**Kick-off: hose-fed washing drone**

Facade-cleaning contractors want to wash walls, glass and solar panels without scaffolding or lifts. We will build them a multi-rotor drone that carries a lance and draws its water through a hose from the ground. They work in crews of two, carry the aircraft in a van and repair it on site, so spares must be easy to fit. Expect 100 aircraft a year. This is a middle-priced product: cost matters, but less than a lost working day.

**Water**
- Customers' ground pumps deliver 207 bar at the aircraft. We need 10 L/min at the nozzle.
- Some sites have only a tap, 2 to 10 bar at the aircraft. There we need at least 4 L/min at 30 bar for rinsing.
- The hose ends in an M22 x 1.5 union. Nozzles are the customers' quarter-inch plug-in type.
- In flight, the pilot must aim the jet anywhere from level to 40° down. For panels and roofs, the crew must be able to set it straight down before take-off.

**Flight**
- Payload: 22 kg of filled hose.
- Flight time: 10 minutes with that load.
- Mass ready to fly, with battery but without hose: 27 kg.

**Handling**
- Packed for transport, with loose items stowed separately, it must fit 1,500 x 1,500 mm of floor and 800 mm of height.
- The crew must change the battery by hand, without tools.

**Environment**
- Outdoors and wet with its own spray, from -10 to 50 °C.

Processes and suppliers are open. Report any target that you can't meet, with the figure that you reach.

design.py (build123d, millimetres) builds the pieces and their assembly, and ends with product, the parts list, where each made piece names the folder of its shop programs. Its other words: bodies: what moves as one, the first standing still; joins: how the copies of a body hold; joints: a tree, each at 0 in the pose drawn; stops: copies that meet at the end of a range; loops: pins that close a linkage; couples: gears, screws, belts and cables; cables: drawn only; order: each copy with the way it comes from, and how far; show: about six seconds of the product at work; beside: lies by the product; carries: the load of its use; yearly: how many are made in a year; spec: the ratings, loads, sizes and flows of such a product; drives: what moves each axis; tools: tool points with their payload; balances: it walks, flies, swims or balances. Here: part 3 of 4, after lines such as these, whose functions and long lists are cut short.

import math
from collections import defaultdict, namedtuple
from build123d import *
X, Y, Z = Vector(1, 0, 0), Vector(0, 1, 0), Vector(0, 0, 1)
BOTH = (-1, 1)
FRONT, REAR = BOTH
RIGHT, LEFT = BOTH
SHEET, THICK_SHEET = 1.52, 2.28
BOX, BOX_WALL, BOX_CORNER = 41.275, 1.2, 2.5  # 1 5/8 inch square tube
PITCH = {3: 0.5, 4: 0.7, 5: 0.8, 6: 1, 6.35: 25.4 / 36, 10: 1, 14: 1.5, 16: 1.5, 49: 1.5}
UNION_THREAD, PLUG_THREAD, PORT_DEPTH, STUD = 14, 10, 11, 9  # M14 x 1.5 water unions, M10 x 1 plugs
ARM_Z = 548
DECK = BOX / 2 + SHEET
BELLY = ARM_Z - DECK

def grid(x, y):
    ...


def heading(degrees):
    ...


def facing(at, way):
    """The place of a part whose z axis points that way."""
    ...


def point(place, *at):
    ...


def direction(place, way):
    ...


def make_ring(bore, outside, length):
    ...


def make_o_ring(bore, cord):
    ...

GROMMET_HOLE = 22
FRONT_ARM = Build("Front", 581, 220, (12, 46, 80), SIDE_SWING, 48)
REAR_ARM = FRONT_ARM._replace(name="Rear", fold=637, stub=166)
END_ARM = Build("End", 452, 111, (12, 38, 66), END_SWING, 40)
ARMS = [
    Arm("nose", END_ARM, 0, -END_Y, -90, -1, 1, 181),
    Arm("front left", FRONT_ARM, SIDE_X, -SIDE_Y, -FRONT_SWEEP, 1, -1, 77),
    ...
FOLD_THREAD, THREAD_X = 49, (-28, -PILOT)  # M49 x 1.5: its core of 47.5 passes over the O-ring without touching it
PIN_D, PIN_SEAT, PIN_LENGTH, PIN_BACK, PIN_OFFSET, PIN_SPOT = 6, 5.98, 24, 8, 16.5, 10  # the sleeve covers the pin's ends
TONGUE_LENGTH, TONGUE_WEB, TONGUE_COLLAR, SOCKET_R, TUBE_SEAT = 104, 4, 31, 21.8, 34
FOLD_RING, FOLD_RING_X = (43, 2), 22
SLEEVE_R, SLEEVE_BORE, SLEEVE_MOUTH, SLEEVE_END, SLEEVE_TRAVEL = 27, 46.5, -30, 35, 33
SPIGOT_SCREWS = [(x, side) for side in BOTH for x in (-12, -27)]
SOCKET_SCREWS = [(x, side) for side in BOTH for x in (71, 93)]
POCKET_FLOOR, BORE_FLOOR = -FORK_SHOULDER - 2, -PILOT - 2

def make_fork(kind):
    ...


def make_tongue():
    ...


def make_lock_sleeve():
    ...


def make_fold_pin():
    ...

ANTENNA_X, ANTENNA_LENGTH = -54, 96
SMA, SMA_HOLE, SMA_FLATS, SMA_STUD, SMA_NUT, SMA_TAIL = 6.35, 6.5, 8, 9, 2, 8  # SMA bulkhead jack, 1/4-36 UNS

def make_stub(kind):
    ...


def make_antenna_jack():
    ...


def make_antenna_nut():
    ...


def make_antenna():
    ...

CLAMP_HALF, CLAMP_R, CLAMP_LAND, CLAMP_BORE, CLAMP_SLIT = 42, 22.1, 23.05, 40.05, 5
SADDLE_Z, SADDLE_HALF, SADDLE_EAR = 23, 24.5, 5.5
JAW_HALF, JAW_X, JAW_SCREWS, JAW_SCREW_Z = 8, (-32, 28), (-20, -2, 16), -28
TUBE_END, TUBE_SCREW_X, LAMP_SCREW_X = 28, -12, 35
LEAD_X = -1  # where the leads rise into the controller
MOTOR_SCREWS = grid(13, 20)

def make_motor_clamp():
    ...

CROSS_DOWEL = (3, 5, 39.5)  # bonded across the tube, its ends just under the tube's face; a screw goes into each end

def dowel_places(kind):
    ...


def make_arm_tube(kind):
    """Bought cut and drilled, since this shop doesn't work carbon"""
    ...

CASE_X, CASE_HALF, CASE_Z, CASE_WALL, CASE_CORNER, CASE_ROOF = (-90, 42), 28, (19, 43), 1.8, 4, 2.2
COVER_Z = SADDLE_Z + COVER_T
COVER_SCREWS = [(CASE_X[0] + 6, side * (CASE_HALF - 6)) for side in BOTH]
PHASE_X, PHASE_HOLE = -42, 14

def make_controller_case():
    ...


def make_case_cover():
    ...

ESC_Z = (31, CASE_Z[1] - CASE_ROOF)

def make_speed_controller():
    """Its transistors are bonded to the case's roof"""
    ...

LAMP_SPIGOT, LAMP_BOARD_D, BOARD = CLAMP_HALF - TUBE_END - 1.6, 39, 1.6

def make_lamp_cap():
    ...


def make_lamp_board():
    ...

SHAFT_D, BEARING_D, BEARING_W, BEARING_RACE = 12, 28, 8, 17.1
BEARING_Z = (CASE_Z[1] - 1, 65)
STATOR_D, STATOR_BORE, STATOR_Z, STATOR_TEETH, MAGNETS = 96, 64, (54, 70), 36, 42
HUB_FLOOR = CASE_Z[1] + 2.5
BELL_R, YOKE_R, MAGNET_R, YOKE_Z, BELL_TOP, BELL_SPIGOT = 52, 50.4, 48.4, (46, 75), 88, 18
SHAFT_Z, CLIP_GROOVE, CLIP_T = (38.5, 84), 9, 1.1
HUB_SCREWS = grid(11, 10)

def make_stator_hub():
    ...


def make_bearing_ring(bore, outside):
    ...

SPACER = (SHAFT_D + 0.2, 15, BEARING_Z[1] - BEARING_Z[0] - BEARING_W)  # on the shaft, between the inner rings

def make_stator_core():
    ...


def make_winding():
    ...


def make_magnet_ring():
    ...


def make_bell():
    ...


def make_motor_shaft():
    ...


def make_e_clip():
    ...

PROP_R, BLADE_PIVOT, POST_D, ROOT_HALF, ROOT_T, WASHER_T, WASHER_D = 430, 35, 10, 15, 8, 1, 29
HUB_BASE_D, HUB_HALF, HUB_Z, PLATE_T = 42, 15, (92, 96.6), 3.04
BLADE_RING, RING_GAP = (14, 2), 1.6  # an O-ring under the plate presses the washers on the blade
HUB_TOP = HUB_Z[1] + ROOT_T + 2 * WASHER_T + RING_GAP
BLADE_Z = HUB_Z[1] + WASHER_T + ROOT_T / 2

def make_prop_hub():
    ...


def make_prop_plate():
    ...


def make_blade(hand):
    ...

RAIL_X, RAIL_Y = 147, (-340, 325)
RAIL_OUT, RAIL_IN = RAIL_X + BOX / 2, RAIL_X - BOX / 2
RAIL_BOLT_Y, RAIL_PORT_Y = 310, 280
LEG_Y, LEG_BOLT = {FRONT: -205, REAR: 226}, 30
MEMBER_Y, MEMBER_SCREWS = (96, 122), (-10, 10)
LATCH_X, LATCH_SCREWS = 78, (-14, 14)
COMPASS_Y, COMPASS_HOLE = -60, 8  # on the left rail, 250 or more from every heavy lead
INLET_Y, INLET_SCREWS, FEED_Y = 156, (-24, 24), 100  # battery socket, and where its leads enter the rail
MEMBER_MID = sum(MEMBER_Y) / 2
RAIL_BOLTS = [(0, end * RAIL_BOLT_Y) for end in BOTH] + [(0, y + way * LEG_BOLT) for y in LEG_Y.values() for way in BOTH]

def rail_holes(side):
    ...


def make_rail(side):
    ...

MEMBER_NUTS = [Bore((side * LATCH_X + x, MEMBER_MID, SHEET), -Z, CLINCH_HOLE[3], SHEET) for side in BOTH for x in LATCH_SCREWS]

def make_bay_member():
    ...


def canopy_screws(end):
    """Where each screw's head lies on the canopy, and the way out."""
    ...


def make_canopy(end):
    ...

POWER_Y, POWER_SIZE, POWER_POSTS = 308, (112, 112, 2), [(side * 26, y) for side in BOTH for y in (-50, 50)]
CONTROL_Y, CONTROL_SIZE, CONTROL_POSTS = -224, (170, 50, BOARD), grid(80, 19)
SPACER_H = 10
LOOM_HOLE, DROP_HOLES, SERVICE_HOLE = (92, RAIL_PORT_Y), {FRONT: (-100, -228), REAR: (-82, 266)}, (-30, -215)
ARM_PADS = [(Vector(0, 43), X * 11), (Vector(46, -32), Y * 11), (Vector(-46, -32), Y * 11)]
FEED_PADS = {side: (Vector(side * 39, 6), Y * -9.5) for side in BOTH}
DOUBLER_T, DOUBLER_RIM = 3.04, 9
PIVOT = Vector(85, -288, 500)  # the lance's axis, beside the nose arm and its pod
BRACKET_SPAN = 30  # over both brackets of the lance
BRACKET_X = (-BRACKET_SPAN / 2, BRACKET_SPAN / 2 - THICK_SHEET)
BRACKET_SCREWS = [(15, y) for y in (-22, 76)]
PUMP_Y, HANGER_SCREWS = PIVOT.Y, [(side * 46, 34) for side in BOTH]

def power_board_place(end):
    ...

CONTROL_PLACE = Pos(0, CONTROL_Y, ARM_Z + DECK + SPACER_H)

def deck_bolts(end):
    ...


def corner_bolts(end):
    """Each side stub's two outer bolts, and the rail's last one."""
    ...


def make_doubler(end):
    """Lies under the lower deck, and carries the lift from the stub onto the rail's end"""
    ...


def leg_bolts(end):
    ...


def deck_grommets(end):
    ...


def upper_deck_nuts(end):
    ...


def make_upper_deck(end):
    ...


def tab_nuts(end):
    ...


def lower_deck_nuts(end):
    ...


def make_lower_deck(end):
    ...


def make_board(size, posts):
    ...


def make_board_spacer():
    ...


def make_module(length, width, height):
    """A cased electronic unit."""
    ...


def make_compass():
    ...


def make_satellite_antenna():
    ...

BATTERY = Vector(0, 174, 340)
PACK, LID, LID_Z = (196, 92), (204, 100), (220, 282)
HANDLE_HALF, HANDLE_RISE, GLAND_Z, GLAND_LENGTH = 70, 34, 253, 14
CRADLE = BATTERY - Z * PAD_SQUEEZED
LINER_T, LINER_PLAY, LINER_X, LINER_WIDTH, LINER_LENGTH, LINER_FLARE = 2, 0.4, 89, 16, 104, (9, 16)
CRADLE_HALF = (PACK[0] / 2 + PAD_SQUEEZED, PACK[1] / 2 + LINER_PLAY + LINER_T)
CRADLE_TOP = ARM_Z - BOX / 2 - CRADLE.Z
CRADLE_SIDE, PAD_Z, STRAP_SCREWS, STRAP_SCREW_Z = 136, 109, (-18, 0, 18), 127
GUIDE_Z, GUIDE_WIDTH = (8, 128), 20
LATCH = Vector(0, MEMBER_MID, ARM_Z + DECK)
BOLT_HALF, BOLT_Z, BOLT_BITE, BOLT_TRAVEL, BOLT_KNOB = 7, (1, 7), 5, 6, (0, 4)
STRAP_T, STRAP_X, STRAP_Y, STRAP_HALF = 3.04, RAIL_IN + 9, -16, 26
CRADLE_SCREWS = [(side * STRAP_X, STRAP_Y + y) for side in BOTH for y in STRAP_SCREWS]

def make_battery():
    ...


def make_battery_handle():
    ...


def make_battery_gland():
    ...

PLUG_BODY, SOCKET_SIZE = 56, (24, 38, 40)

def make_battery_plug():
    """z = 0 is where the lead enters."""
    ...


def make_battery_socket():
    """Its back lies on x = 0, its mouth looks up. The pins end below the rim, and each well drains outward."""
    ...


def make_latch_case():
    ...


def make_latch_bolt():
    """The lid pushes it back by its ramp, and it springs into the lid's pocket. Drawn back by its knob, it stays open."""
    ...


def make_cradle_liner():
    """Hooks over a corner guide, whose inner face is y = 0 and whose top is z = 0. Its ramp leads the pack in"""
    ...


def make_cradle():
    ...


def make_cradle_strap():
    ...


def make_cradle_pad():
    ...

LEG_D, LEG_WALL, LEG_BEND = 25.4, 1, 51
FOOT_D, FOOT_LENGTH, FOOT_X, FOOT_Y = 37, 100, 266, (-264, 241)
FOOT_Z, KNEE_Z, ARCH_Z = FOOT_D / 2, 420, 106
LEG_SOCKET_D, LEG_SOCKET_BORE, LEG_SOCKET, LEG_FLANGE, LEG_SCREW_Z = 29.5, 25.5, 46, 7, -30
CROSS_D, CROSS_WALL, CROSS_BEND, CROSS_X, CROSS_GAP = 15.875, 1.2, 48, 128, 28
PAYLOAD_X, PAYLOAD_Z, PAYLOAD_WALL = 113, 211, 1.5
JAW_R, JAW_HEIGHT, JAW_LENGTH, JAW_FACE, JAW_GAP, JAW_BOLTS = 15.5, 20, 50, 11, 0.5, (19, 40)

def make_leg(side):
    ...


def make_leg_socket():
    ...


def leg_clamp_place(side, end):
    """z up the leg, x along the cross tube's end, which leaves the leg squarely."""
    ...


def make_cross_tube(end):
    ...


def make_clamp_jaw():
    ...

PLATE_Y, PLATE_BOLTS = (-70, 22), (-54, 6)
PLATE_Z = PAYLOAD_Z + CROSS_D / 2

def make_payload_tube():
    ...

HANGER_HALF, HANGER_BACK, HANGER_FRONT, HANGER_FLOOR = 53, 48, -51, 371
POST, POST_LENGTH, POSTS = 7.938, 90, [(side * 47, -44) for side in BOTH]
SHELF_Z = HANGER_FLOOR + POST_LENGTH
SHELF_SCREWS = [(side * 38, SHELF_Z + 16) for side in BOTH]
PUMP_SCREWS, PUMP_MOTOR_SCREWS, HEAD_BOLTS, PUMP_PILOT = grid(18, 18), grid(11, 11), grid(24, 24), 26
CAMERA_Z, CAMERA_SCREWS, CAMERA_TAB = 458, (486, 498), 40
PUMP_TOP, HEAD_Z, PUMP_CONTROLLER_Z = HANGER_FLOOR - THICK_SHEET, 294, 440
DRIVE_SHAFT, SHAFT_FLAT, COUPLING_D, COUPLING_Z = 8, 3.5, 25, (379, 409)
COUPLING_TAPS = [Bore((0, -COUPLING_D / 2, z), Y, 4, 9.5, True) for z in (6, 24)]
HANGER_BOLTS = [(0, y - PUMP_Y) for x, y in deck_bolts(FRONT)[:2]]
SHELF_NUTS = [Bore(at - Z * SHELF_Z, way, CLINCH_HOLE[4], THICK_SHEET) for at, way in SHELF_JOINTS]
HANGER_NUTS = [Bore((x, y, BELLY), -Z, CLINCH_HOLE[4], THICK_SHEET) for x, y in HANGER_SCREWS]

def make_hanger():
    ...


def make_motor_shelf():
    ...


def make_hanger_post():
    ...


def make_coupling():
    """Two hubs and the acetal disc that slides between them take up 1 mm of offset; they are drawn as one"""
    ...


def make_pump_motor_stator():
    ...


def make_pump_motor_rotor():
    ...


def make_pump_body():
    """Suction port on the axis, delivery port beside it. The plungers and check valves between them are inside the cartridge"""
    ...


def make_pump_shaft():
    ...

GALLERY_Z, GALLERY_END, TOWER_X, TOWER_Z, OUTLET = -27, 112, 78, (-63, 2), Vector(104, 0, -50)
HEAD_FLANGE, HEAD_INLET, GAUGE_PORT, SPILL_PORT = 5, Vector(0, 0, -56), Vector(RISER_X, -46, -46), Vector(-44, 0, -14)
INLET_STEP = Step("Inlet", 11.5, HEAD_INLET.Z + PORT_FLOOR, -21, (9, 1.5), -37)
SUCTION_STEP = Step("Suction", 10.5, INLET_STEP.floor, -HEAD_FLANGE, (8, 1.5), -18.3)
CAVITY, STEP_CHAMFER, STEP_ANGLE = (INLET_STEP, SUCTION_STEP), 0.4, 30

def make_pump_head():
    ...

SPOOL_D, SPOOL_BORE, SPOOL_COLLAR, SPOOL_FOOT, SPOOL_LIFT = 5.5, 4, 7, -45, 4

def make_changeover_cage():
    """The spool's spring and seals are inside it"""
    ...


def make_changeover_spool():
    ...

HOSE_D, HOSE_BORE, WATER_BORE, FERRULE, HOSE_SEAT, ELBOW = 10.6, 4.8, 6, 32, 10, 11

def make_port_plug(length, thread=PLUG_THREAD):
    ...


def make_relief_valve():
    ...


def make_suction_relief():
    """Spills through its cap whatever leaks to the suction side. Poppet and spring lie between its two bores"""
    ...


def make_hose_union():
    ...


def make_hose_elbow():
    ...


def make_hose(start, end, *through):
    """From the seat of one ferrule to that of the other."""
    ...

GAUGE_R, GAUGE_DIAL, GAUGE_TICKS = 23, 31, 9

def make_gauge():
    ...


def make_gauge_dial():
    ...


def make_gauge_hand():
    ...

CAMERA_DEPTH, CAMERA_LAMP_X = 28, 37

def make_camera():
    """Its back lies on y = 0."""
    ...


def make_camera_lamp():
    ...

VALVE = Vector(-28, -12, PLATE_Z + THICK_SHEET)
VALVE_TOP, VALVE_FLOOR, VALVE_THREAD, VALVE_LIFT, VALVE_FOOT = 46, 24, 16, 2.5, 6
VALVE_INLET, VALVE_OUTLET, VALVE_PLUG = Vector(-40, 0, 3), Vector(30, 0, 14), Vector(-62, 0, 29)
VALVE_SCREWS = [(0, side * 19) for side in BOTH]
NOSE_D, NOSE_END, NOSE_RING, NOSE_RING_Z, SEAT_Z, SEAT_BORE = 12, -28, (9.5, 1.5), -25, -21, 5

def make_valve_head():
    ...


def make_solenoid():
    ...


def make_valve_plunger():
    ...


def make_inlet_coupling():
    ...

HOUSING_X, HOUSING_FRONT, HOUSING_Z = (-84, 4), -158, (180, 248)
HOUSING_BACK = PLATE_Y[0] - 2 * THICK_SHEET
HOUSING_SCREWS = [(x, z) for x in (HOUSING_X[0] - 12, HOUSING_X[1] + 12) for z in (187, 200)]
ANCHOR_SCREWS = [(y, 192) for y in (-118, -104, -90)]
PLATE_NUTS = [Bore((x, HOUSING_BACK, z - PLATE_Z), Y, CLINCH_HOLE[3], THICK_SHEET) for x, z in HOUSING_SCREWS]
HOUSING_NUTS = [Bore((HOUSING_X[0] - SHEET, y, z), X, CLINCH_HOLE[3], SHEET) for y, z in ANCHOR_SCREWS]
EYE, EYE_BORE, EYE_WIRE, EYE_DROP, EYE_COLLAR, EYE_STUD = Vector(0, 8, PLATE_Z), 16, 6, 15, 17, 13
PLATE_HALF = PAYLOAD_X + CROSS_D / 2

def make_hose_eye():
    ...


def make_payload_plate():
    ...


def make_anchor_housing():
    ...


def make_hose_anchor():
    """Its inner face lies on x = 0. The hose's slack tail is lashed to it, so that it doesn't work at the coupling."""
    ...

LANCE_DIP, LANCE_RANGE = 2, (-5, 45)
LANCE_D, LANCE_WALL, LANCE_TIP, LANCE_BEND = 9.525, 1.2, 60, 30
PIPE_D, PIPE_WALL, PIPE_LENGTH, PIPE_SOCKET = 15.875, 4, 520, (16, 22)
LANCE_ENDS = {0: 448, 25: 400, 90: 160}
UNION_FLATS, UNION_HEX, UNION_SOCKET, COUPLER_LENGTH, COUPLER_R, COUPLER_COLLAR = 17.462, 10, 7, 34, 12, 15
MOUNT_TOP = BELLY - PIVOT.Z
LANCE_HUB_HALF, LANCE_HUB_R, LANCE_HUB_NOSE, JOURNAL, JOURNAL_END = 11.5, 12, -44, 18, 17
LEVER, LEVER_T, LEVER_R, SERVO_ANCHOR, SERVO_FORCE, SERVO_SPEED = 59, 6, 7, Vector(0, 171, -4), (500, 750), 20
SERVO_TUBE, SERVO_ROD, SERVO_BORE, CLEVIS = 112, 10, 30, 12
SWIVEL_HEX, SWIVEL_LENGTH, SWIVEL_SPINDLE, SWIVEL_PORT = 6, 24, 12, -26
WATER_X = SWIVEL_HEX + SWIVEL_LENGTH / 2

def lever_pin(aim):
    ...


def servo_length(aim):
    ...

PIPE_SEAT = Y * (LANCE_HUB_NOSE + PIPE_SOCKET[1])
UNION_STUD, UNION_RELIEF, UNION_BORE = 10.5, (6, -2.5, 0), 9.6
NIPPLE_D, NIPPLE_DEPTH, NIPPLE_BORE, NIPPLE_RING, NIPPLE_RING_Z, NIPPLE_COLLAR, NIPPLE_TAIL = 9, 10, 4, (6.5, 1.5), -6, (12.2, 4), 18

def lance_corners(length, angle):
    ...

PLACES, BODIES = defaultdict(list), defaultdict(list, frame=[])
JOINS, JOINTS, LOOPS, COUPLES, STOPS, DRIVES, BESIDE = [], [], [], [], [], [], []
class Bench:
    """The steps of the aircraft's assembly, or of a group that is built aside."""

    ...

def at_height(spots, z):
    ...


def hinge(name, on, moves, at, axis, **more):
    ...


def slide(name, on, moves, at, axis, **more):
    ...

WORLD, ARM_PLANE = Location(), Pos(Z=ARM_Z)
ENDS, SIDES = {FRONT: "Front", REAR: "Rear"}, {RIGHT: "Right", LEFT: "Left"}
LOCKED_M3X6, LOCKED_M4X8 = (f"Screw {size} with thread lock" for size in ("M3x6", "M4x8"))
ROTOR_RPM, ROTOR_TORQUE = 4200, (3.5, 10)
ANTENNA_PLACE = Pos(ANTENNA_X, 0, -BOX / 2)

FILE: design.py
def build_frame(line):
    for side in BOTH:
        rail, at = Bench(f"{SIDES[side]} rail"), Pos(side * RAIL_X, 0, ARM_Z)
        tube = rail.put(rail.name, at)
        for hole in rail_holes(side):
            if hole.d == GROMMET_HOLE:
                rail.put("Grommet", at * facing(hole.at, -hole.way), travel=10)
        rail.rivet_nuts(tube, at, rail_holes(side))
        rail.screws("Crush sleeve", at, at_height(RAIL_BOLTS, BOX_WALL - BOX / 2), travel=50)
        line.mount(rail, Z)
    for end in BOTH:
        deck = Bench(f"{ENDS[end]} lower deck")
        plate = deck.put(deck.name, Pos(Z=BELLY))
        deck.clinch_nuts(plate, Pos(Z=BELLY), lower_deck_nuts(end))
        for hole in tab_nuts(end):
            deck.put("Canopy washer", Pos(Z=BELLY) * facing(hole.at, -hole.way), join=(plate, "glue"))
        if end == FRONT:
            deck.put("Grommet", Pos(*SERVICE_HOLE, BELLY + SHEET))
        line.mount(deck, -Z)
    member, at = Bench("Bay member"), Pos(Z=ARM_Z + BOX / 2)
    member.clinch_nuts(member.put(member.name, at), at, MEMBER_NUTS)
    line.mount(member, Z)
    line.screws(LOCKED_M3X6, ARM_PLANE, [(side * RAIL_X + x, MEMBER_MID, DECK) for side in BOTH for x in MEMBER_SCREWS])
    forks = {}
    for arm in ARMS:
        root = Bench(f"{arm.name} root")
        stub = root.put(f"{arm.kind.name} stub", arm.stub)
        if arm.kind == FRONT_ARM:
            root.put("Antenna jack", arm.stub * ANTENNA_PLACE, path=[Z * (SMA_STUD + 3), direction(arm.stub, X * 70)])
            root.put("Antenna nut", arm.stub * ANTENNA_PLACE, -Z, 15)
        forks[arm] = root.put("End fork" if arm.kind == END_ARM else "Side fork", arm.fork, X, join=(stub, "glue"))
        root.put("Lead bush", arm.fork * facing(X * BORE_FLOOR, -X), travel=arm.kind.stub + 30, join=(forks[arm], "glue"))
        for side in BOTH:
            root.screws(LOCKED_M3X6, arm.stub, [(x, side * BOX / 2, 0) for x, s in SPIGOT_SCREWS if s == side], side * Y)
        root.screws("Crush sleeve", arm.stub, [(x - arm.kind.stub, 0, BOX_WALL - BOX / 2) for x in arm.kind.bolts], travel=50)
        line.mount(root, Z)
    for end in BOTH:
        deck, at = Bench(f"{ENDS[end]} upper deck"), Pos(Z=ARM_Z + BOX / 2)
        deck.clinch_nuts(deck.put(deck.name, at), at, upper_deck_nuts(end))
        line.mount(deck, Z)
        line.screws("Grommet", ARM_PLANE, at_height(deck_grommets(end), DECK))
        line.screws("Deck bolt", ARM_PLANE, at_height(deck_bolts(end), DECK), travel=70)
        for turn in (0, 180):
            line.put(f"{ENDS[end]} doubler", Pos(Z=BELLY - DOUBLER_T / 2) * Rot(Y=turn), Z if turn else -Z)
        line.screws("Lock nut M5", WORLD, [(*spot, BELLY - DOUBLER_T * (spot in corner_bolts(end)))
                                           for spot in deck_bolts(end)[len(HANGER_BOLTS) * (end == FRONT):]], -Z)
        for side in BOTH:
            line.put("Leg socket", Pos(side * RAIL_X, LEG_Y[end], BELLY) * Rot(Z=90 - 90 * side), -Z)
        line.screws("Socket bolt", ARM_PLANE, at_height(leg_bolts(end)[:2], BOX / 2) + at_height(leg_bolts(end)[2:], DECK), travel=70)
    cradle = Bench("cradle")
    basket = cradle.put("Battery cradle", Pos(CRADLE))
    for side in BOTH:
        for spot, way in (((side * CRADLE_HALF[0], 0, PAD_Z), -side * X), ((side * (CRADLE_HALF[0] - 12), 0, 0), Z)):
            cradle.put("Cradle pad", Plane(CRADLE + spot, Y, way).location, join=(basket, "glue"))
        for edge in BOTH:
            top = Pos(CRADLE + (side * LINER_X, edge * CRADLE_HALF[1], GUIDE_Z[1]))
            cradle.put("Cradle liner", top * Rot(Z=90 - 90 * edge), travel=130, join=(basket, "glue"))
        strap = Pos(CRADLE + Y * STRAP_Y) * Rot(Z=90 - 90 * side)
        cradle.put("Cradle strap", strap, X)
        cradle.screws("Screw M3x5", strap, [(CRADLE_HALF[0], y, STRAP_SCREW_Z) for y in STRAP_SCREWS], -X)
    line.mount(cradle, -Z)
    line.screws("Screw M3x8", Pos(CRADLE), at_height(CRADLE_SCREWS, CRADLE_TOP - STRAP_T), -Z)
    return forks


VALVE_UNION = facing(VALVE + VALVE_OUTLET, X)
INLET_ELBOW = Plane(Vector(0, PUMP_Y, HEAD_Z) + HEAD_INLET, Y, -Z).location
OUTLET_ELBOW = Plane(Vector(0, PUMP_Y, HEAD_Z) + OUTLET, Y, X).location
ELBOW_SEAT = facing((HOSE_SEAT, 0, ELBOW), X)
SWIVEL_UNION = facing(PIVOT + (JOURNAL_END + WATER_X, 0, SWIVEL_PORT), -Z)
LINK_HOSE = (VALVE_UNION * Pos(Z=HOSE_SEAT), INLET_ELBOW * ELBOW_SEAT, (78, -92, 233), (52, -164, 222))
LANCE_HOSE = (OUTLET_ELBOW * ELBOW_SEAT, SWIVEL_UNION * Pos(Z=HOSE_SEAT), (100, -196, 328))

def build_pump(line):
    at, head_at, shelf_at = (Pos(0, PUMP_Y, z) for z in (0, HEAD_Z, SHELF_Z))
    pump = Bench("pump")
    pump.put("Pump body", head_at)
    pump.also("Pump shaft", head_at, "pump rotor")
    pump.put("Pump head", head_at, -Z)
    pump.screws("Screw M5x16", head_at, at_height(HEAD_BOLTS, -HEAD_FLANGE), -Z, 20)
    pump.put("Relief valve", head_at * Pos(TOWER_X, 0, TOWER_Z[1]))
    pump.put("Gallery plug", head_at * facing((GALLERY_END, 0, GALLERY_Z), X))
    pump.put("Suction relief valve", head_at * facing(SPILL_PORT, -X))
    cartridge = Bench("changeover cartridge")
    changeover = [cartridge.put("Changeover valve", head_at), cartridge.also("Changeover spool", head_at, "spool")]
    for step, way in zip(CAVITY, (-Z, Z)):
        cartridge.put(f"{step.name} O-ring", head_at * Pos(Z=step.ring_z), way, 20)
    pump.mount(cartridge, -Z)
    for elbow in (INLET_ELBOW, OUTLET_ELBOW):
        pump.put("Hose elbow", elbow)
    gauge_at = head_at * Plane(GAUGE_PORT, X, -Y).location
    pump.put("Gauge", gauge_at)
    pump.also("Gauge dial", gauge_at * Pos(Z=GAUGE_DIAL))
    pump.also("Gauge hand", gauge_at * Pos(Z=GAUGE_DIAL + 1))
    motor = Bench("pump motor")
    motor.clinch_nuts(motor.put("Motor shelf", shelf_at), shelf_at, SHELF_NUTS)
    drive = [motor.put("Pump motor stator", shelf_at, -Z), motor.also("Pump motor rotor", shelf_at, "pump rotor")]
    for x, y in POSTS:
        motor.put("Hanger post", at * Pos(x, y, HANGER_FLOOR), -Z)
    motor.screws(LOCKED_M4X8, shelf_at, at_height(PUMP_MOTOR_SCREWS + POSTS, THICK_SHEET))
    coupling_at = at * Pos(Z=COUPLING_Z[0])
    motor.put("Coupling", coupling_at, -Z, body="pump rotor")
    hanger = Bench("hanger")
    plate = hanger.put("Hanger", at)
    hanger.clinch_nuts(plate, at, HANGER_NUTS)
    hanger.mount(pump, -Z)
    hanger.screws(LOCKED_M4X8, at, at_height(PUMP_SCREWS, HANGER_FLOOR))
    hanger.steps += [{"group": motor.name, "steps": motor.steps}, {"put": ["@" + motor.name], "path": [Z * 16, X * 130]}]
    hanger.screws(LOCKED_M4X8, at, at_height(POSTS, PUMP_TOP), -Z)
    hanger.screws(LOCKED_M4X8, at, [(x, HANGER_BACK + THICK_SHEET, z) for x, z in SHELF_SCREWS], Y)
    hanger.screws("Set screw", coupling_at, [(0, -SHAFT_FLAT - 6, tap.at[2]) for tap in COUPLING_TAPS], -Y, body="pump rotor")
    hanger.put("Pump controller", at * Plane((SERVICE_HOLE[0], HANGER_BACK + THICK_SHEET, PUMP_CONTROLLER_Z), Z, Y).location, join=(plate, "glue"))
    line.mount(hanger, -Z)
    line.screws("Lock nut M5", at, at_height(HANGER_BOLTS, BELLY - THICK_SHEET), -Z, 15)
    line.screws("Screw M4x6", at, at_height(HANGER_SCREWS, BELLY + SHEET), travel=60)
    hinge("pump", "frame", "pump rotor", head_at.position, Z)
    DRIVES.append({"joint": "pump", "by": drive, "rated": 1.5, "peak": 3, "speed": 3000 * 6})
    slide("changeover", "frame", "spool", point(head_at, 0, 0, GALLERY_Z), Z, range=[0, SPOOL_LIFT], holds_by="load")
    STOPS.extend({"joint": "changeover", "at": lift, "between": changeover} for lift in (0, SPOOL_LIFT))


def build_lance_end(angle, at, body, roll=0):
    """The swivel nut is slid on first, and is captive once nipple and union are welded on (TIG)."""
    end = Bench(f"lance end {angle}", body)
    nipple = end.put("Lance nipple", at)
    end.put("Lance nut", at, travel=35)
    tube_at = at * Pos(Z=NIPPLE_TAIL) * Rot(Z=roll)
    tube = end.put(f"Lance end {angle} deg", tube_at, travel=10, join=(nipple, "weld"))
    tip = tube_at * Pos(lance_corners(LANCE_ENDS[angle], angle)[-1]) * Rot(Y=angle) * Pos(Z=UNION_HEX - UNION_SOCKET)
    end.put("Lance union", tip * Rot(Y=180), -Z, 20, join=(tube, "weld"))
    end.put("Nipple O-ring", at * Pos(Z=NIPPLE_RING_Z), -Z, 10, join=(nipple, "snap"))
    coupler = end.put("Brass coupler" if angle else "Quick coupler", tip)
    end.put("Nozzle", tip * Pos(Z=COUPLER_LENGTH), join=(coupler, "clamp"))  # the coupler's balls lock in a groove of the plug
    return end


def build_lance(line):
    at, hub_at = Pos(PIVOT), Pos(PIVOT) * Rot(X=LANCE_DIP)

    def mount_bracket(side, face):
        bracket, place = Bench(f"{SIDES[side]} servo bracket"), at * Pos(X=face)
        plate = bracket.put("Servo bracket", place)
        bracket.put("Pivot bush", at * facing(X * side * BRACKET_X[1], -side * X), travel=10, join=(plate, "press"))
        line.steps += [{"group": bracket.name, "steps": bracket.steps}, {"put": ["@" + bracket.name], "path": [X * 7, Z * -70, X * 200]}]
        line.screws("Screw M4x6", place, at_height(BRACKET_SCREWS, MOUNT_TOP - THICK_SHEET), -Z)

    mount_bracket(RIGHT, BRACKET_X[0])
    hub = line.put("Lance hub", hub_at, X, 20, "lance")
    mount_bracket(LEFT, BRACKET_X[1])
    line.put("Swivel spindle", hub_at * facing(X * JOURNAL_END, X), body="lance", path=[X * 12, Z * -60, X * 150])
    line.also("Swivel body", at * Pos(X=JOURNAL_END))
    anchor, pin = PIVOT + SERVO_ANCHOR, PIVOT + lever_pin(0)
    push = (pin - anchor).normalized()
    servo = [line.put("Lance servo", Plane(anchor, X, push).location, -Y, body="servo case"),
             line.also("Lance servo shaft", Plane(pin, X, push).location, "servo rod")]
    for piece, spot, grip, body in (("Anchor screw", anchor, BRACKET_SPAN, "frame"), ("Clevis screw", pin, CLEVIS, "servo rod")):
        line.screws(piece, WORLD, [spot + X * grip / 2], X, 45, body)
        line.screws("Lock nut M5", WORLD, [spot - X * grip / 2], -X, 12, body)
    camera_at = Pos(0, PUMP_Y + HANGER_FRONT - THICK_SHEET, CAMERA_Z)
    line.put("Camera", camera_at, -Y)
    for side in BOTH:
        line.also("Camera lamp", camera_at * facing((side * CAMERA_LAMP_X, -CAMERA_DEPTH, -1), -Y))
    line.screws("Screw M4x12", camera_at, [(0, -5, z - CAMERA_Z) for z in CAMERA_SCREWS], -Y)
    # The pipe's thread takes the pressure's pull; epoxy in the socket ahead of it seals, and takes the bending
    pipe_at = hub_at * Plane(PIPE_SEAT + Y * UNION_STUD, X, -Y).location
    line.put("Lance pipe", pipe_at, body="lance", join=(hub, "glue"))
    line.mount(build_lance_end(0, pipe_at * Pos(Z=PIPE_LENGTH), "lance"), direction(hub_at, -Y))
    hinge("lance aim", "frame", "lance", PIVOT, X, range=LANCE_RANGE, holds_by=servo)
    hinge("servo swing", "frame", "servo case", anchor, X)
    stroke = [round(servo_length(aim) - servo_length(0), 2) for aim in reversed(LANCE_RANGE)]
    slide("lance servo", "servo case", "servo rod", pin, push, range=stroke)
    LOOPS.append({"between": ["servo rod", "lance"], "at": pin, "axis": X})
    STOPS.extend({"joint": "lance aim", "at": aim, "between": pair} for aim, pair in zip(LANCE_RANGE, ([hub, "Front lower deck-1"], servo)))
    DRIVES.append({"joint": "lance servo", "by": servo, "rated": SERVO_FORCE[0], "peak": SERVO_FORCE[1], "speed": SERVO_SPEED, "brake": True})


def build_landing_gear(line):
    payload = Bench("payload frame")
    tubes = [payload.put("Payload tube", Pos(side * PAYLOAD_X, 0, PAYLOAD_Z)) for side in BOTH]
    crosses = {end: payload.put(f"{ENDS[end]} cross tube", WORLD, end * Y) for end in BOTH}
    JOINS.extend([tube, cross, "weld"] for tube in tubes for cross in crosses.values())  # TIG
    legs = {}
    for side in BOTH:
        leg = Bench(f"{SIDES[side]} leg")
        legs[side] = leg.put(leg.name, WORLD)
        for y in FOOT_Y:
            leg.put("Foot sleeve", facing((side * FOOT_X, y - FOOT_LENGTH / 2, FOOT_Z), Y), along=legs[side], join=(legs[side], "glue"))
        line.mount(leg, -Z)
        for piece, way, travel in (("Screw M4x35", side, 40), ("Lock nut M4", -side, 10)):
            line.screws(piece, WORLD, [(side * RAIL_X + way * LEG_SOCKET_D / 2, y, BELLY + LEG_SCREW_Z) for y in LEG_Y.values()], way * X, travel)
    line.mount(payload, -Z, 300)
    for side, end in grid(1, 1):
        at = leg_clamp_place(side, end)[0]
        for turn in (0, 180):
            line.put("Clamp jaw", at * Rot(X=turn), Y, 30)
        line.screws("Screw M4x30", at, [(x, -side * JAW_FACE * end, 0) for x in JAW_BOLTS], -side * end * Y, 40)
        line.screws("Lock nut M4", at, [(x, side * JAW_FACE * end, 0) for x in JAW_BOLTS], side * end * Y)


def build_inlet(line):
    inlet, at = Bench("inlet"), Pos(VALVE)
    inlet.clinch_nuts(inlet.put("Payload plate", Pos(Z=PLATE_Z)), Pos(Z=PLATE_Z), PLATE_NUTS)
    inlet.put("Hose eye", Pos(EYE), -Z, 20)
    inlet.screws("Lock nut M6", Pos(EYE), [Z * THICK_SHEET])
    inlet.put("Valve head", at)
    inlet.screws(LOCKED_M4X8, at, at_height(VALVE_SCREWS, -THICK_SHEET), -Z)
    cartridge, top = Bench("valve cartridge"), at * Pos(Z=VALVE_TOP)
    solenoid = [cartridge.put("Solenoid", top), cartridge.also("Valve plunger", top, "plunger")]
    cartridge.put("Valve O-ring", top * Pos(Z=NOSE_RING_Z), -Z, 10)
    inlet.mount(cartridge, Z)
    inlet.put("Valve plug", at * facing(VALVE_PLUG, -X))
    inlet.put("Inlet coupling", at * facing(VALVE_INLET, -Z))
    housing = Bench("anchor housing")
    housing.clinch_nuts(housing.put("Anchor housing", WORLD), WORLD, HOUSING_NUTS)
    inlet.mount(housing, -Y)
    inlet.screws(LOCKED_M3X6, WORLD, [(x, HOUSING_BACK - SHEET, z) for x, z in HOUSING_SCREWS], -Y)
    inlet.put("Hose anchor", Pos(X=HOUSING_X[0] - SHEET), -X)
    inlet.screws(LOCKED_M3X6, WORLD, [(HOUSING_X[0] - SHEET - THICK_SHEET, y, z) for y, z in ANCHOR_SCREWS], -X)
    line.mount(inlet, Z, 450)
    for side in BOTH:
        line.screws("Screw M4x25", WORLD, [(side * (PLATE_HALF + THICK_SHEET), y, PAYLOAD_Z) for y in PLATE_BOLTS], side * X)
        line.screws("Lock nut M4", WORLD, [(side * (PLATE_HALF - CROSS_D), y, PAYLOAD_Z) for y in PLATE_BOLTS], -side * X,
                    path=[X * -8 * side, Z * -30, X * 50 * side, Z * -170])
    at_valve, at_swivel = (line.put("Hose union", place, travel=15) for place in (VALVE_UNION, SWIVEL_UNION))
    for name, fittings in (("Link hose", (at_valve, "Hose elbow-1")), ("Lance hose", ("Hose elbow-2", at_swivel))):
        hose = line.put(name, WORLD, in_place="threaded")
        JOINS.extend([hose, fitting, "crimp"] for fitting in fittings)
    slide("valve", "frame", "plunger", top.position, Z, range=[0, VALVE_LIFT])
    STOPS.extend({"joint": "valve", "at": lift, "between": solenoid} for lift in (0, VALVE_LIFT))
    DRIVES.append({"joint": "valve", "by": solenoid, "rated": 20, "peak": 40, "speed": 100})


def parked(turns=0):
    """Joint values that set each propeller square to its arm."""
    return {f"{arm.name} rotor": 360 * turns + arm.hand * ((arm.angle - arm.blades + 270) % 360 - 180) for arm in ARMS}


BLADES_STOWED = {f"{arm.name} blade {k}": angle for arm in ARMS for k, angle in ((1, 90), (2, -90))}
SLEEVE_TURN = 360 * SLEEVE_TRAVEL / PITCH[FOLD_THREAD]


def before_folding(arm):
    """Blades are stowed and the sleeve is undone. Nose and tail fold after the side arm that they swing toward."""
    first = parked() | BLADES_STOWED | {f"{arm.name} lock.turn": SLEEVE_TURN}
    if arm.kind == END_ARM:
        other = ARMS[ARMS.index(arm) + arm.folds]
        first |= {f"{other.name} lock.turn": SLEEVE_TURN, f"{other.name} fold": other.kind.swing}
    return first


def build_spindle(arm, hub):
    """Each bearing is pressed on by its inner ring, with the bare shaft's far end on the anvil, so that no force goes through the balls.
    The upper one stops on the spacer, and seats the lower one on the snap ring. The whole then slides into the hub."""
    spindle = Bench(f"{arm.name} spindle", f"{arm.name} bell")
    shaft = spindle.put("Motor shaft", arm.rotor)

    def press_on(z, way):
        spindle.put("Bearing inner ring", arm.pod * Pos(Z=z), way, 30, join=(shaft, "press"))
        spindle.also("Bearing outer ring", arm.pod * Pos(Z=z), f"{arm.name} arm", (hub, "glue"))

    press_on(BEARING_Z[0], -Z)
    spindle.put("Snap ring", arm.rotor * Pos(Z=BEARING_Z[0] - CLIP_T), -X, join=(shaft, "snap"))
    spindle.put("Bearing spacer", arm.rotor * Pos(Z=BEARING_Z[0] + BEARING_W))
    press_on(BEARING_Z[1], Z)
    return spindle


def build_arm(line, arm, fork):
    body, rotor, pod = f"{arm.name} arm", f"{arm.name} bell", arm.pod
    tongue = line.put("Fold tongue", arm.fork, X, body=body)
    line.put("Lead bush", arm.fork * facing(X * TONGUE_WEB, X), travel=120, body=body, join=(tongue, "glue"))
    line.put("Fold pin", arm.fork * Pos(-PIN_BACK, PIN_OFFSET, -PIN_LENGTH / 2), travel=36, join=(fork, "press"))
    ring = line.put("Fold O-ring", arm.fork * facing(X * FOLD_RING_X, X), travel=110, body=body)
    sleeve = line.put("Lock sleeve", arm.fork, X, 140, f"{arm.name} sleeve")

    limb = Bench(body, body)
    tube = limb.put(f"{arm.kind.name} arm tube", pod, X, 80, join=(tongue, "glue"))
    for x in dowel_places(arm.kind):
        limb.put("Cross dowel", pod * facing((x, -CROSS_DOWEL[2] / 2, 0), Y), travel=45, join=(tube, "glue"))
    limb.put("Motor clamp", pod, X, 80, join=(tube, "clamp"))
    for side in BOTH:
        limb.screws("Screw M3x8", pod, [(TUBE_SCREW_X, side * CLAMP_LAND, 0)], side * Y)
    limb.screws("Clamp screw", pod, [(x, -JAW_HALF, JAW_SCREW_Z) for x in JAW_SCREWS], -Y)
    lamp, lamp_at = Bench(f"{arm.name} lamp", body), pod * Plane.YZ.offset(CLAMP_HALF).location
    cap = lamp.put("Lamp cap", lamp_at)
    lamp.put("Lamp board", lamp_at * Pos(Z=-LAMP_SPIGOT - BOARD), -Z, join=(cap, "glue"))
    limb.mount(lamp, direction(pod, X))
    for side in BOTH:
        limb.screws("Cover screw", pod, [(LAMP_SCREW_X, side * CLAMP_LAND, 0)], side * Y)

    controller = Bench(f"{arm.name} controller", body)
    case = controller.put("Controller case", pod)
    controller.put("Phase grommet", pod * Pos(PHASE_X, 0, CASE_Z[1]), travel=20)
    controller.put("Speed controller", pod, -Z, join=(case, "glue"))
    lid = Bench(f"{arm.name} cover", body)
    cover = lid.put("Case cover", pod * Pos(Z=SADDLE_Z))
    lid.put("Lead bush", pod * Pos(LEAD_X, 0, COVER_Z), join=(cover, "glue"))
    controller.mount(lid, -Z)
    controller.screws(LOCKED_M3X6, pod, at_height(COVER_SCREWS, SADDLE_Z), -Z)
    limb.mount(controller, Z)

    base = Bench(f"{arm.name} motor base", body)
    hub = base.put("Stator hub", pod)
    base.mount(build_spindle(arm, hub), -Z, 60)
    limb.mount(base, Z)
    limb.screws("Motor screw", pod, at_height(MOTOR_SCREWS, HUB_FLOOR), travel=70)
    stator = limb.put("Motor stator", pod, join=(hub, "glue"))
    limb.also("Motor winding", pod)
    top = Bench(rotor, rotor)
    bell = top.put("Motor bell", arm.rotor)
    magnets = top.put("Motor rotor", arm.rotor, -Z, join=(bell, "glue"))
    limb.mount(top, Z)
    limb.screws("Shaft screw", arm.rotor, [Z * (BELL_TOP + 2)], body=rotor)

    out = direction(pod, X)
    line.mount(limb, out)
    for side in BOTH:
        line.screws(LOCKED_M3X6, arm.joint, [(x, side * SOCKET_R, 0) for x, s in SOCKET_SCREWS if s == side], side * Y, body=body)
    fold = f"{arm.name} fold"  # the sleeve holds it open. Folded, it is free, and the crate's strap that holds it is left out
    hinge(fold, "frame", body, point(arm.fork, -PIN_BACK, PIN_OFFSET, 0), Z * arm.folds, range=[0, arm.kind.swing], after=before_folding(arm))
    STOPS.extend({"joint": fold, "at": angle, "between": [tongue, fork]} for angle in (0, arm.kind.swing))
    lock = f"{arm.name} lock"
    JOINTS.append({"name": lock, "type": "turn-slide", "on": body, "moves": f"{arm.name} sleeve", "at": arm.joint.position, "axis": out,
                   "range": {"slide": [0, SLEEVE_TRAVEL], "turn": [0, SLEEVE_TURN]}, "holds_by": [ring, sleeve]})
    COUPLES.append({"follows": f"{lock}.slide", "drive": f"{lock}.turn", "ratio": PITCH[FOLD_THREAD] / 360, "between": [sleeve, fork]})
    STOPS.append({"joint": f"{lock}.slide", "at": 0, "between": [sleeve, tongue]})
    hinge(f"{arm.name} rotor", body, rotor, point(pod, 0, 0, sum(STATOR_Z) / 2), Z * arm.hand)
    DRIVES.append({"joint": f"{arm.name} rotor", "by": [stator, magnets], "rated": ROTOR_TORQUE[0], "peak": ROTOR_TORQUE[1], "speed": ROTOR_RPM * 6})


def build_propeller(line, arm):
    rotor = f"{arm.name} bell"
    propeller = Bench(f"{arm.name} propeller", rotor)
    hub = propeller.put("Propeller hub", arm.rotor)
    for k in (1, 2):
        name, at = f"{arm.name} blade {k}", arm.rotor * Rot(Z=180 * (k - 1)) * Pos(BLADE_PIVOT, 0, BLADE_Z)
        propeller.put("Blade washer", at * Pos(Z=-ROOT_T / 2 - WASHER_T))
        blade = propeller.put("Blade CCW" if arm.hand > 0 else "Blade CW", at, body=name)
        washer = propeller.put("Blade washer", at * Pos(Z=ROOT_T / 2))
        propeller.put("Blade O-ring", at * Pos(Z=ROOT_T / 2 + WASHER_T + RING_GAP / 2))
        hinge(name, rotor, name, at.position, Z, range=[-90, 90], holds_by=[washer, blade])
        STOPS.extend({"joint": name, "at": angle, "between": [blade, hub]} for angle in (-90, 90))
    propeller.put("Propeller plate", arm.rotor * Pos(Z=HUB_TOP))
    propeller.screws("Screw M5x16", arm.rotor, [(side * BLADE_PIVOT, 0, HUB_TOP + PLATE_T) for side in BOTH])
    line.mount(propeller, Z)
    line.screws("Screw M4x30", arm.rotor, at_height(HUB_SCREWS, HUB_TOP + PLATE_T), travel=40, body=rotor)


POWER_MODULE, RECEIVER = Vector(-104, -292, ARM_Z + DECK), Vector(116, -250, ARM_Z + DECK)
FLIGHT_SUPPLY, SATELLITE = Vector(98, 314, ARM_Z + DECK), Vector(-106, 304, ARM_Z + DECK)
COMPASS = Vector(RAIL_IN, COMPASS_Y, ARM_Z)
PLUG_PLACE = Pos(-245, BATTERY.Y, 455) * Rot(Y=5) * Rot(Z=-40)


def build_electrics(line):
    power_boards = [("Power board", power_board_place(end), POWER_SIZE, POWER_POSTS) for end in BOTH]
    for piece, at, size, posts in (*power_boards, ("Control board", CONTROL_PLACE, CONTROL_SIZE, CONTROL_POSTS)):
        line.screws("Board spacer", at, at_height(posts, 0))
        line.put(piece, at)
        line.screws(LOCKED_M3X6, at, at_height(posts, size[2]))
    line.put("Flight controller", CONTROL_PLACE * Pos(Z=BOARD), join=("Control board-1", "glue"))
    for piece, at, deck in (("Power module", POWER_MODULE, FRONT), ("Receiver", RECEIVER, FRONT), ("Flight supply", FLIGHT_SUPPLY, REAR),
                            ("Satellite antenna", SATELLITE, REAR)):
        line.put(piece, Pos(at), join=(f"{ENDS[deck]} upper deck-1", "glue"))
    line.put("Compass", facing(COMPASS, -X), travel=20, join=("Left rail-1", "glue"))
    for arm in ARMS:
        if arm.kind == FRONT_ARM:
            line.put("Antenna", arm.stub * ANTENNA_PLACE, -Z, 20)
    inlet = Pos(-RAIL_OUT, INLET_Y, ARM_Z)
    line.put("Battery socket", inlet, -X)
    line.screws(LOCKED_M3X6, inlet, [(-3, y, 0) for y in INLET_SCREWS], -X)
    for end in BOTH:
        line.put(f"{ENDS[end]} canopy", ARM_PLANE, travel=150)
        for at, out in canopy_screws(end):
            line.screws("Wing screw" if out.X else "Cover screw", ARM_PLANE, [at], out)
    latches, bolts = [f"{SIDES[side].lower()} latch" for side in BOTH], []
    for side, name in zip(BOTH, latches):
        at = Pos(LATCH + X * side * LATCH_X)
        latch = [line.put("Latch case", at), line.also("Latch bolt", at, name)]
        line.screws(LOCKED_M3X6, at, [(x, 0, 1.5) for x in LATCH_SCREWS])
        slide(name, "frame", name, at.position, -Y, range=[0, BOLT_TRAVEL], holds_by=latch)
        STOPS.extend({"joint": name, "at": travel, "between": latch} for travel in (0, BOLT_TRAVEL))
        bolts.append(latch[1])
    battery = line.put("Battery", Pos(BATTERY), body="battery", path=[Z * 330], aside=dict.fromkeys(bolts, Y * -BOLT_TRAVEL))
    line.also("Battery handle", Pos(BATTERY + Z * (LID_Z[1] + 6)), "battery")
    line.also("Battery gland", facing(BATTERY + (-LID[0] / 2, 0, GLAND_Z), -X), "battery")
    line.put("Battery plug", PLUG_PLACE, -Z, body="plug")
    slide("battery", "frame", "battery", BATTERY, Z, range=[0, 260], comes_out=True, after=dict.fromkeys(latches, BOLT_TRAVEL),
          holds_by=[bolts[0], battery])
    STOPS.append({"joint": "battery", "at": 0, "between": [battery, "Cradle pad-2"]})
    hinge("plug swing", "battery", "plug", PLUG_PLACE.position, X, range=[-20, 20], slack=True)


def lay_out_spare_ends(line):
    """The two bent lance ends lie by the aircraft, each on its nut and its coupler."""
    for k, angle in enumerate(filter(None, LANCE_ENDS)):
        aside = (LANCE_TIP + UNION_HEX - UNION_SOCKET + COUPLER_COLLAR) * math.sin(math.radians(angle))
        roll = math.degrees(math.asin((UNION_FLATS / 2 - COUPLER_R) / aside))
        end = build_lance_end(angle, Plane((-600 - 50 * k, -340, UNION_FLATS / 2), -X, -Y).location, "frame", roll)
        BESIDE.extend(copy for step in end.steps for copy in step["put"])
        line.mount(end, Z)


def build_aircraft():
    line = Bench("aircraft")
    forks = build_frame(line)
    build_pump(line)
    build_lance(line)
    build_landing_gear(line)
    build_inlet(line)
    for arm in ARMS:
        build_arm(line, arm, forks[arm])
    build_electrics(line)
    for arm in ARMS:
        build_propeller(line, arm)
    lay_out_spare_ends(line)
    return line.steps


ORDER = build_aircraft()


# ---------------------------------------------------------------- wiring

# Power leads are soldered in, under the boards' varnish, and part at sealed bullet plugs, which aren't drawn
POWER_PLUGS = {"pump": (-46, 36), "module": (-21, 28), "loom": (0, -8), "flight supply": (21, 3), "compass": (21, 13), "satellite": (21, 23),
               "pack": (21, 33)}
CONTROL_PLUGS = {"supply": (-80.5, 0), "servo": (-47, -16), "camera": (-66, -17), "valve": (-56, 19), "pump": (-43, 19), "payload": (-45, 3),
                 "front": (47, -14), "rear": (63, -14), "controller front": (47, 2), "controller rear": (63, 2), "receiver": (46, 17)}
RED, DARK, SIGNAL = "red rubber", "black rubber", "grey rubber"
POLES = ((1, RED), (-1, DARK))
BOARD_TOP = ARM_Z + DECK + SPACER_H + BOARD
LOOM_Z = BOARD_TOP + 28
UNDER_DOWELS = -11
FOLD_SLACK = [(-40, 0), (25, 0), (55, UNDER_DOWELS), (110, UNDER_DOWELS), (140, -16), (175, 21), (210, -21), (245, 21), (280, -21), (315, 21),
              (350, -16), (375, UNDER_DOWELS)]  # a fold takes up 34 of this slack


def cable(d, finish, *corners, body_at=lambda spot: "frame", bend=3.4):
    """A lead along straight runs, with a bend of so many diameters at each corner."""
    corners = [Vector(c) for c in corners]
    ways = [(b - a).normalized() for a, b in zip(corners, corners[1:])]
    spots = [(corners[0], ways[0])]
    for corner, a, b in zip(corners[1:], ways, ways[1:]):
        setback = max(bend * d * math.tan(math.radians(a.get_angle(b) / 2)), d)
        spots += [(corner - a * setback, a), (corner + b * setback, b)]
    return {"d": d, "finish": finish, "through": [[body_at(spot), spot, way] for spot, way in [*spots, (corners[-1], ways[-1])]]}


def level(spot, z):
    return Vector(*tuple(spot)[:2], z)


def jumper(d, finish, a, b, z=LOOM_Z):
    """A lead that rises from one terminal and drops onto another."""
    return cable(d, finish, a, level(a, z), level(b, z), b)


def control_plug(name):
    return point(CONTROL_PLACE, *CONTROL_PLUGS[name], BOARD)


def power_plug(end, name):
    return point(power_board_place(end), *POWER_PLUGS[name], POWER_SIZE[2])


def arm_leads(arm):
    board, body = power_board_place(math.copysign(1, arm.y)), f"{arm.name} arm"
    middle, step = min(ARM_PADS, key=lambda pads: (point(board, *pads[0]) - point(arm.stub, -arm.kind.stub, 0, 0)).length)
    turn = math.copysign(1, direction(board, step).dot(direction(arm.pod, Y)))

    def body_at(spot):
        return body if (spot - arm.joint.position).dot(direction(arm.pod, X)) > 0 else "frame"

    for pole, finish in (*POLES, (0, SIGNAL)):
        pad, lane = point(board, *(middle + step * pole)), 4.3 * pole * turn
        past_bolts = [point(arm.stub, x - arm.kind.stub, 10.5 * pole * turn or 6, 0) for x in (arm.kind.bolts[0] - 4, arm.kind.bolts[-1] + 4)]
        in_tube = [point(arm.joint, x, lane, z) for x, z in FOLD_SLACK]
        yield cable(5 if pole else 3, finish, pad, level(pad, ARM_Z), *past_bolts, *in_tube,
                    point(arm.pod, LEAD_X, lane, UNDER_DOWELS), point(arm.pod, LEAD_X, lane, ESC_Z[0]), body_at=body_at)
    for x, y, _ in (X * PHASE_X + heading(angle) * 2.9 for angle in (0, 120, 240)):
        yield cable(5, DARK, point(arm.pod, x, y, ESC_Z[0] + 4), point(arm.pod, x, y, STATOR_Z[0] - 5), body_at=body_at)
    for pole, finish in POLES:
        yield cable(1.2, finish, *(point(arm.pod, x, 1.3 * pole, z) for x, z in ((LEAD_X + 6, ESC_Z[0]), (LEAD_X + 6, 0), (TUBE_END, 0))),
                    body_at=body_at)


def supply_leads():
    # The pack's two cores are 215 long; plugged in, they loop over into the socket at R27
    for pole in BOTH:
        gland = BATTERY + (-LID[0] / 2 - GLAND_LENGTH, 4.5 * pole, GLAND_Z)
        yield {"d": 9, "finish": DARK, "through": [["battery", gland, -X], ["battery", (-208, gland.Y, 560), (-0.6, 0, -0.8)],
                                                   ["plug", point(PLUG_PLACE, -4.5 * pole, 0, 0), direction(PLUG_PLACE, -Z)]]}
    lane, mouth = -RAIL_X - 9, Vector(-RAIL_OUT - SOCKET_SIZE[0] / 2, INLET_Y, ARM_Z - SOCKET_SIZE[2] / 2)

    def through_rail(end, dx, dy, z):
        socket, entry, low = mouth + (dx, -dy), Vector(dx - RAIL_X, FEED_Y + dy), 466 + dy
        return [socket, level(socket, low), level(entry, low), level(entry, ARM_Z + 14), (lane, FEED_Y + end * 70, z),
                (lane, end * RAIL_PORT_Y, z), (-105, end * RAIL_PORT_Y, z)]

    for end in BOTH:
        middle, step = FEED_PADS[end]
        for pole in BOTH:
            pad, z = point(power_board_place(end), *(middle + step * pole)), ARM_Z + 3.8 * pole - 1.5
            yield cable(7.5, DARK, *through_rail(end, 3.8 * pole, 3.8 * end, z), level(pad, z), pad)
    hole, plug, z = DROP_HOLES[REAR], power_plug(REAR, "pack"), ARM_Z + 7.7
    yield cable(3, DARK, *through_rail(REAR, 0, 0, z), level(hole, z), level(hole, LOOM_Z + 4), level(plug, LOOM_Z + 4), plug)


def control_leads():
    for pole, finish in POLES:
        for end, module, outlet in ((FRONT, POWER_MODULE + Z * 16, control_plug("supply") + Y * 4 * pole),
                                    (REAR, FLIGHT_SUPPLY + Z * 12, power_plug(REAR, "flight supply") + X * 1.3 * pole)):
            yield jumper(2.5, finish, power_plug(end, "module") - Y * 4 * pole * end, module + (8, 2 * pole - 5))
            yield jumper(2.5, finish, module + (2 * pole - 8, 6), outlet, LOOM_Z + 3)
    for name, x, y in (("controller front", 24, -4), ("controller rear", 24, 10), ("payload", -20, 3)):
        yield jumper(3, SIGNAL, point(CONTROL_PLACE, x, y, BOARD + 16), control_plug(name), LOOM_Z + 8)
    yield jumper(4, SIGNAL, control_plug("front"), power_plug(FRONT, "loom"))
    yield jumper(4, SIGNAL, control_plug("receiver"), RECEIVER + (0, 8, 14), LOOM_Z - 2)
    yield jumper(3, SIGNAL, SATELLITE + Z * 14, power_plug(REAR, "satellite"))

    def into_rail(end, plug, step=0):
        """From a plug, down through the deck and into the left rail."""
        return [plug, level(plug, LOOM_Z), *(Vector(x, end * RAIL_PORT_Y, z) for x, z in (
            (LOOM_HOLE[0] + step, LOOM_Z), (LOOM_HOLE[0] + step, ARM_Z + step), (RAIL_X + 9, ARM_Z + step)))]

    yield cable(4, SIGNAL, *into_rail(FRONT, control_plug("rear")), *reversed(into_rail(REAR, power_plug(REAR, "loom"))))
    yield cable(3, SIGNAL, *into_rail(REAR, power_plug(REAR, "compass"), 4), (RAIL_X + 9, COMPASS_Y, ARM_Z + 4), COMPASS + X * 3)
    for arm in ARMS:
        if arm.kind == FRONT_ARM:
            start, hole = RECEIVER + (4 * arm.folds, -8, 14), Vector(LOOM_HOLE[0] - 5, 2 * arm.folds - RAIL_PORT_Y)
            inside = [point(arm.stub, x, y * arm.folds, z)
                      for x, y, z in ((-arm.kind.stub - 12, 15, -12), (-110, 15, -12), (ANTENNA_X, 0, -4), (ANTENNA_X, 0, SMA_TAIL - BOX / 2))]
            yield cable(1.5, DARK, start, level(start, LOOM_Z - 8), level(hole, LOOM_Z - 8), level(hole, ARM_Z - 12),
                        (62 * arm.folds, -250, ARM_Z - 12), *inside)

def payload_leads():
    back = PUMP_Y + HANGER_BACK + THICK_SHEET
    controller_top = PUMP_CONTROLLER_Z + 31
    coil, gland = VALVE + (0, -30, VALVE_TOP + 36), point(PLACES["Lance servo"][0], -12, -10, 16)
    pump_supply = [(power_plug(FRONT, "pump") + Y * 4 * pole, (4.5 * pole, -3), controller_top, []) for pole in BOTH]
    for plug, (dx, dy), drop, onward in (
        *pump_supply,
        (control_plug("pump"), (0, -5.5), controller_top, []),
        (control_plug("valve"), (0, 5.5), 480, [coil + (0, -40, 0), coil]),
        (control_plug("servo"), (5, 2), gland.Z, [gland - X * 40, gland]),
        (control_plug("camera"), (-5, 2), 492,
         [(-62, -213, 492), (-62, -296, 492), (-30, -326, 471), (-30, PUMP_Y + HANGER_FRONT - THICK_SHEET, 471)]),
    ):
        upper, lower = Vector(DROP_HOLES[FRONT]) + (dx, dy), Vector(SERVICE_HOLE) + (dx, dy)
        yield cable(3, DARK, plug, level(plug, LOOM_Z - 3), level(upper, LOOM_Z - 3), level(upper, ARM_Z + dx), level(lower, ARM_Z + dx),
                    level(lower, drop), *onward, body_at=lambda spot: "servo case" if spot == gland else "frame")
    yield cable(5, DARK, (SERVICE_HOLE[0] - 20, back + 11, 440), (-76, back + 11, 440), (-76, PUMP_Y, SHELF_Z - 4), (-34, PUMP_Y, SHELF_Z - 4))


CABLES = [*(lead for arm in ARMS for lead in arm_leads(arm)), *supply_leads(), *control_leads(), *payload_leads()]


# ---------------------------------------------------------------- the aircraft


def copies(piece, shape):
    return [place * shape for place in PLACES[piece]]


if __name__ == "__main__":
    assembly = Compound(children=[
        *copies("Right rail", make_rail(RIGHT)),  # Right rail
        *copies("Left rail", make_rail(LEFT)),  # Left rail
        *copies("Bay member", make_bay_member()),  # Bay member
        *copies("Front upper deck", make_upper_deck(FRONT)),  # Front upper deck
        *copies("Front lower deck", make_lower_deck(FRONT)),  # Front lower deck
        *copies("Front canopy", make_canopy(FRONT)),  # Front canopy
        *copies("Rear upper deck", make_upper_deck(REAR)),  # Rear upper deck
        *copies("Rear lower deck", make_lower_deck(REAR)),  # Rear lower deck
        *copies("Rear canopy", make_canopy(REAR)),  # Rear canopy
        *copies("Front doubler", make_doubler(FRONT)),  # Front doubler
        *copies("Rear doubler", make_doubler(REAR)),  # Rear doubler
        *copies("Front stub", make_stub(FRONT_ARM)),  # Front stub
        *copies("Rear stub", make_stub(REAR_ARM)),  # Rear stub
        *copies("End stub", make_stub(END_ARM)),  # End stub
        *copies("Side fork", make_fork(FRONT_ARM)),  # Side fork
        *copies("End fork", make_fork(END_ARM)),  # End fork
        *copies("Fold tongue", make_tongue()),  # Fold tongue
        *copies("Lock sleeve", make_lock_sleeve()),  # Lock sleeve
        *copies("Fold pin", make_fold_pin()),  # Fold pin
        *copies("Fold O-ring", make_o_ring(*FOLD_RING)),  # Fold O-ring
        *copies("Front arm tube", make_arm_tube(FRONT_ARM)),  # Front arm tube
        *copies("Rear arm tube", make_arm_tube(REAR_ARM)),  # Rear arm tube
        *copies("End arm tube", make_arm_tube(END_ARM)),  # End arm tube
        *copies("Cross dowel", make_ring(*CROSS_DOWEL)),  # Cross dowel
        *copies("Motor clamp", make_motor_clamp()),  # Motor clamp
        *copies("Controller case", make_controller_case()),  # Controller case
        *copies("Case cover", make_case_cover()),  # Case cover
        *copies("Speed controller", make_speed_controller()),  # Speed controller
        *copies("Lamp cap", make_lamp_cap()),  # Lamp cap
        *copies("Lamp board", make_lamp_board()),  # Lamp board
        *copies("Stator hub", make_stator_hub()),  # Stator hub
        *copies("Bearing outer ring", make_bearing_ring(BEARING_RACE + 0.5, BEARING_D)),  # Bearing outer ring
        *copies("Bearing inner ring", make_bearing_ring(SHAFT_D, BEARING_RACE)),  # Bearing inner ring
        *copies("Bearing spacer", make_ring(*SPACER)),  # Bearing spacer
        *copies("Motor shaft", make_motor_shaft()),  # Motor shaft
        *copies("Snap ring", make_e_clip()),  # Snap ring
        *copies("Motor stator", make_stator_core()),  # Motor stator
        *copies("Motor winding", make_winding()),  # Motor winding
        *copies("Motor rotor", make_magnet_ring()),  # Motor rotor
        *copies("Motor bell", make_bell()),  # Motor bell
        *copies("Propeller hub", make_prop_hub()),  # Propeller hub
        *copies("Propeller plate", make_prop_plate()),  # Propeller plate
        *copies("Blade CCW", make_blade(1)),  # Blade CCW
        *copies("Blade CW", make_blade(-1)),  # Blade CW
        *copies("Blade washer", make_ring(POST_D + 0.3, WASHER_D, WASHER_T)),  # Blade washer
        *copies("Blade O-ring", make_o_ring(*BLADE_RING)),  # Blade O-ring
        *copies("Right leg", make_leg(RIGHT)),  # Right leg
        *copies("Left leg", make_leg(LEFT)),  # Left leg
        *copies("Leg socket", make_leg_socket()),  # Leg socket
        *copies("Foot sleeve", make_ring(LEG_D, FOOT_D, FOOT_LENGTH)),  # Foot sleeve
        *copies("Front cross tube", make_cross_tube(FRONT)),  # Front cross tube
        *copies("Rear cross tube", make_cross_tube(REAR)),  # Rear cross tube
        *copies("Payload tube", make_payload_tube()),  # Payload tube
        *copies("Clamp jaw", make_clamp_jaw()),  # Clamp jaw
        *copies("Battery cradle", make_cradle()),  # Battery cradle
        *copies("Cradle strap", make_cradle_strap()),  # Cradle strap
        *copies("Cradle pad", make_cradle_pad()),  # Cradle pad
        *copies("Cradle liner", make_cradle_liner()),  # Cradle liner
        *copies("Latch case", make_latch_case()),  # Latch case
        *copies("Latch bolt", make_latch_bolt()),  # Latch bolt
        *copies("Battery", make_battery()),  # Battery
        *copies("Battery handle", make_battery_handle()),  # Battery handle
        *copies("Battery gland", make_battery_gland()),  # Battery gland
        *copies("Battery plug", make_battery_plug()),  # Battery plug
        *copies("Battery socket", make_battery_socket()),  # Battery socket
        *copies("Power board", make_board(POWER_SIZE, POWER_POSTS)),  # Power board
        *copies("Control board", make_board(CONTROL_SIZE, CONTROL_POSTS)),  # Control board
        *copies("Board spacer", make_board_spacer()),  # Board spacer
        *copies("Flight controller", make_module(72, 42, 16)),  # Flight controller
        *copies("Power module", make_module(40, 62, 16)),  # Power module
        *copies("Flight supply", make_module(40, 24, 12)),  # Flight supply
        *copies("Receiver", make_module(40, 36, 14)),  # Receiver
        *copies("Satellite antenna", make_satellite_antenna()),  # Satellite antenna
        *copies("Compass", make_compass()),  # Compass
        *copies("Antenna", make_antenna()),  # Antenna
        *copies("Antenna jack", make_antenna_jack()),  # Antenna jack
        *copies("Antenna nut", make_antenna_nut()),  # Antenna nut
        *copies("Camera", make_camera()),  # Camera
        *copies("Camera lamp", make_camera_lamp()),  # Camera lamp
        *copies("Hanger", make_hanger()),  # Hanger
        *copies("Motor shelf", make_motor_shelf()),  # Motor shelf
        *copies("Hanger post", make_hanger_post()),  # Hanger post
        *copies("Pump motor stator", make_pump_motor_stator()),  # Pump motor stator
        *copies("Pump motor rotor", make_pump_motor_rotor()),  # Pump motor rotor
        *copies("Pump controller", make_module(62, 40, 22)),  # Pump controller
        *copies("Coupling", make_coupling()),  # Coupling
        *copies("Pump body", make_pump_body()),  # Pump body
        *copies("Pump shaft", make_pump_shaft()),  # Pump shaft
        *copies("Pump head", make_pump_head()),  # Pump head
        *copies("Relief valve", make_relief_valve()),  # Relief valve
        *copies("Gallery plug", make_port_plug(22, UNION_THREAD)),  # Gallery plug
        *copies("Suction relief valve", make_suction_relief()),  # Suction relief valve
        *copies("Changeover valve", make_changeover_cage()),  # Changeover valve
        *copies("Changeover spool", make_changeover_spool()),  # Changeover spool
        *copies("Inlet O-ring", make_o_ring(*INLET_STEP.ring)),  # Inlet O-ring
        *copies("Suction O-ring", make_o_ring(*SUCTION_STEP.ring)),  # Suction O-ring
        *copies("Valve plug", make_port_plug(9)),  # Valve plug
        *copies("Gauge", make_gauge()),  # Gauge
        *copies("Gauge dial", make_gauge_dial()),  # Gauge dial
        *copies("Gauge hand", make_gauge_hand()),  # Gauge hand
        *copies("Payload plate", make_payload_plate()),  # Payload plate
        *copies("Anchor housing", make_anchor_housing()),  # Anchor housing
        *copies("Hose anchor", make_hose_anchor()),  # Hose anchor
        *copies("Hose eye", make_hose_eye()),  # Hose eye
        *copies("Valve head", make_valve_head()),  # Valve head
        *copies("Solenoid", make_solenoid()),  # Solenoid
        *copies("Valve plunger", make_valve_plunger()),  # Valve plunger
        *copies("Valve O-ring", make_o_ring(*NOSE_RING)),  # Valve O-ring
        *copies("Inlet coupling", make_inlet_coupling()),  # Inlet coupling
        *copies("Hose union", make_hose_union()),  # Hose union
        *copies("Hose elbow", make_hose_elbow()),  # Hose elbow
        *copies("Link hose", make_hose(*LINK_HOSE)),  # Link hose
        *copies("Lance hose", make_hose(*LANCE_HOSE)),  # Lance hose
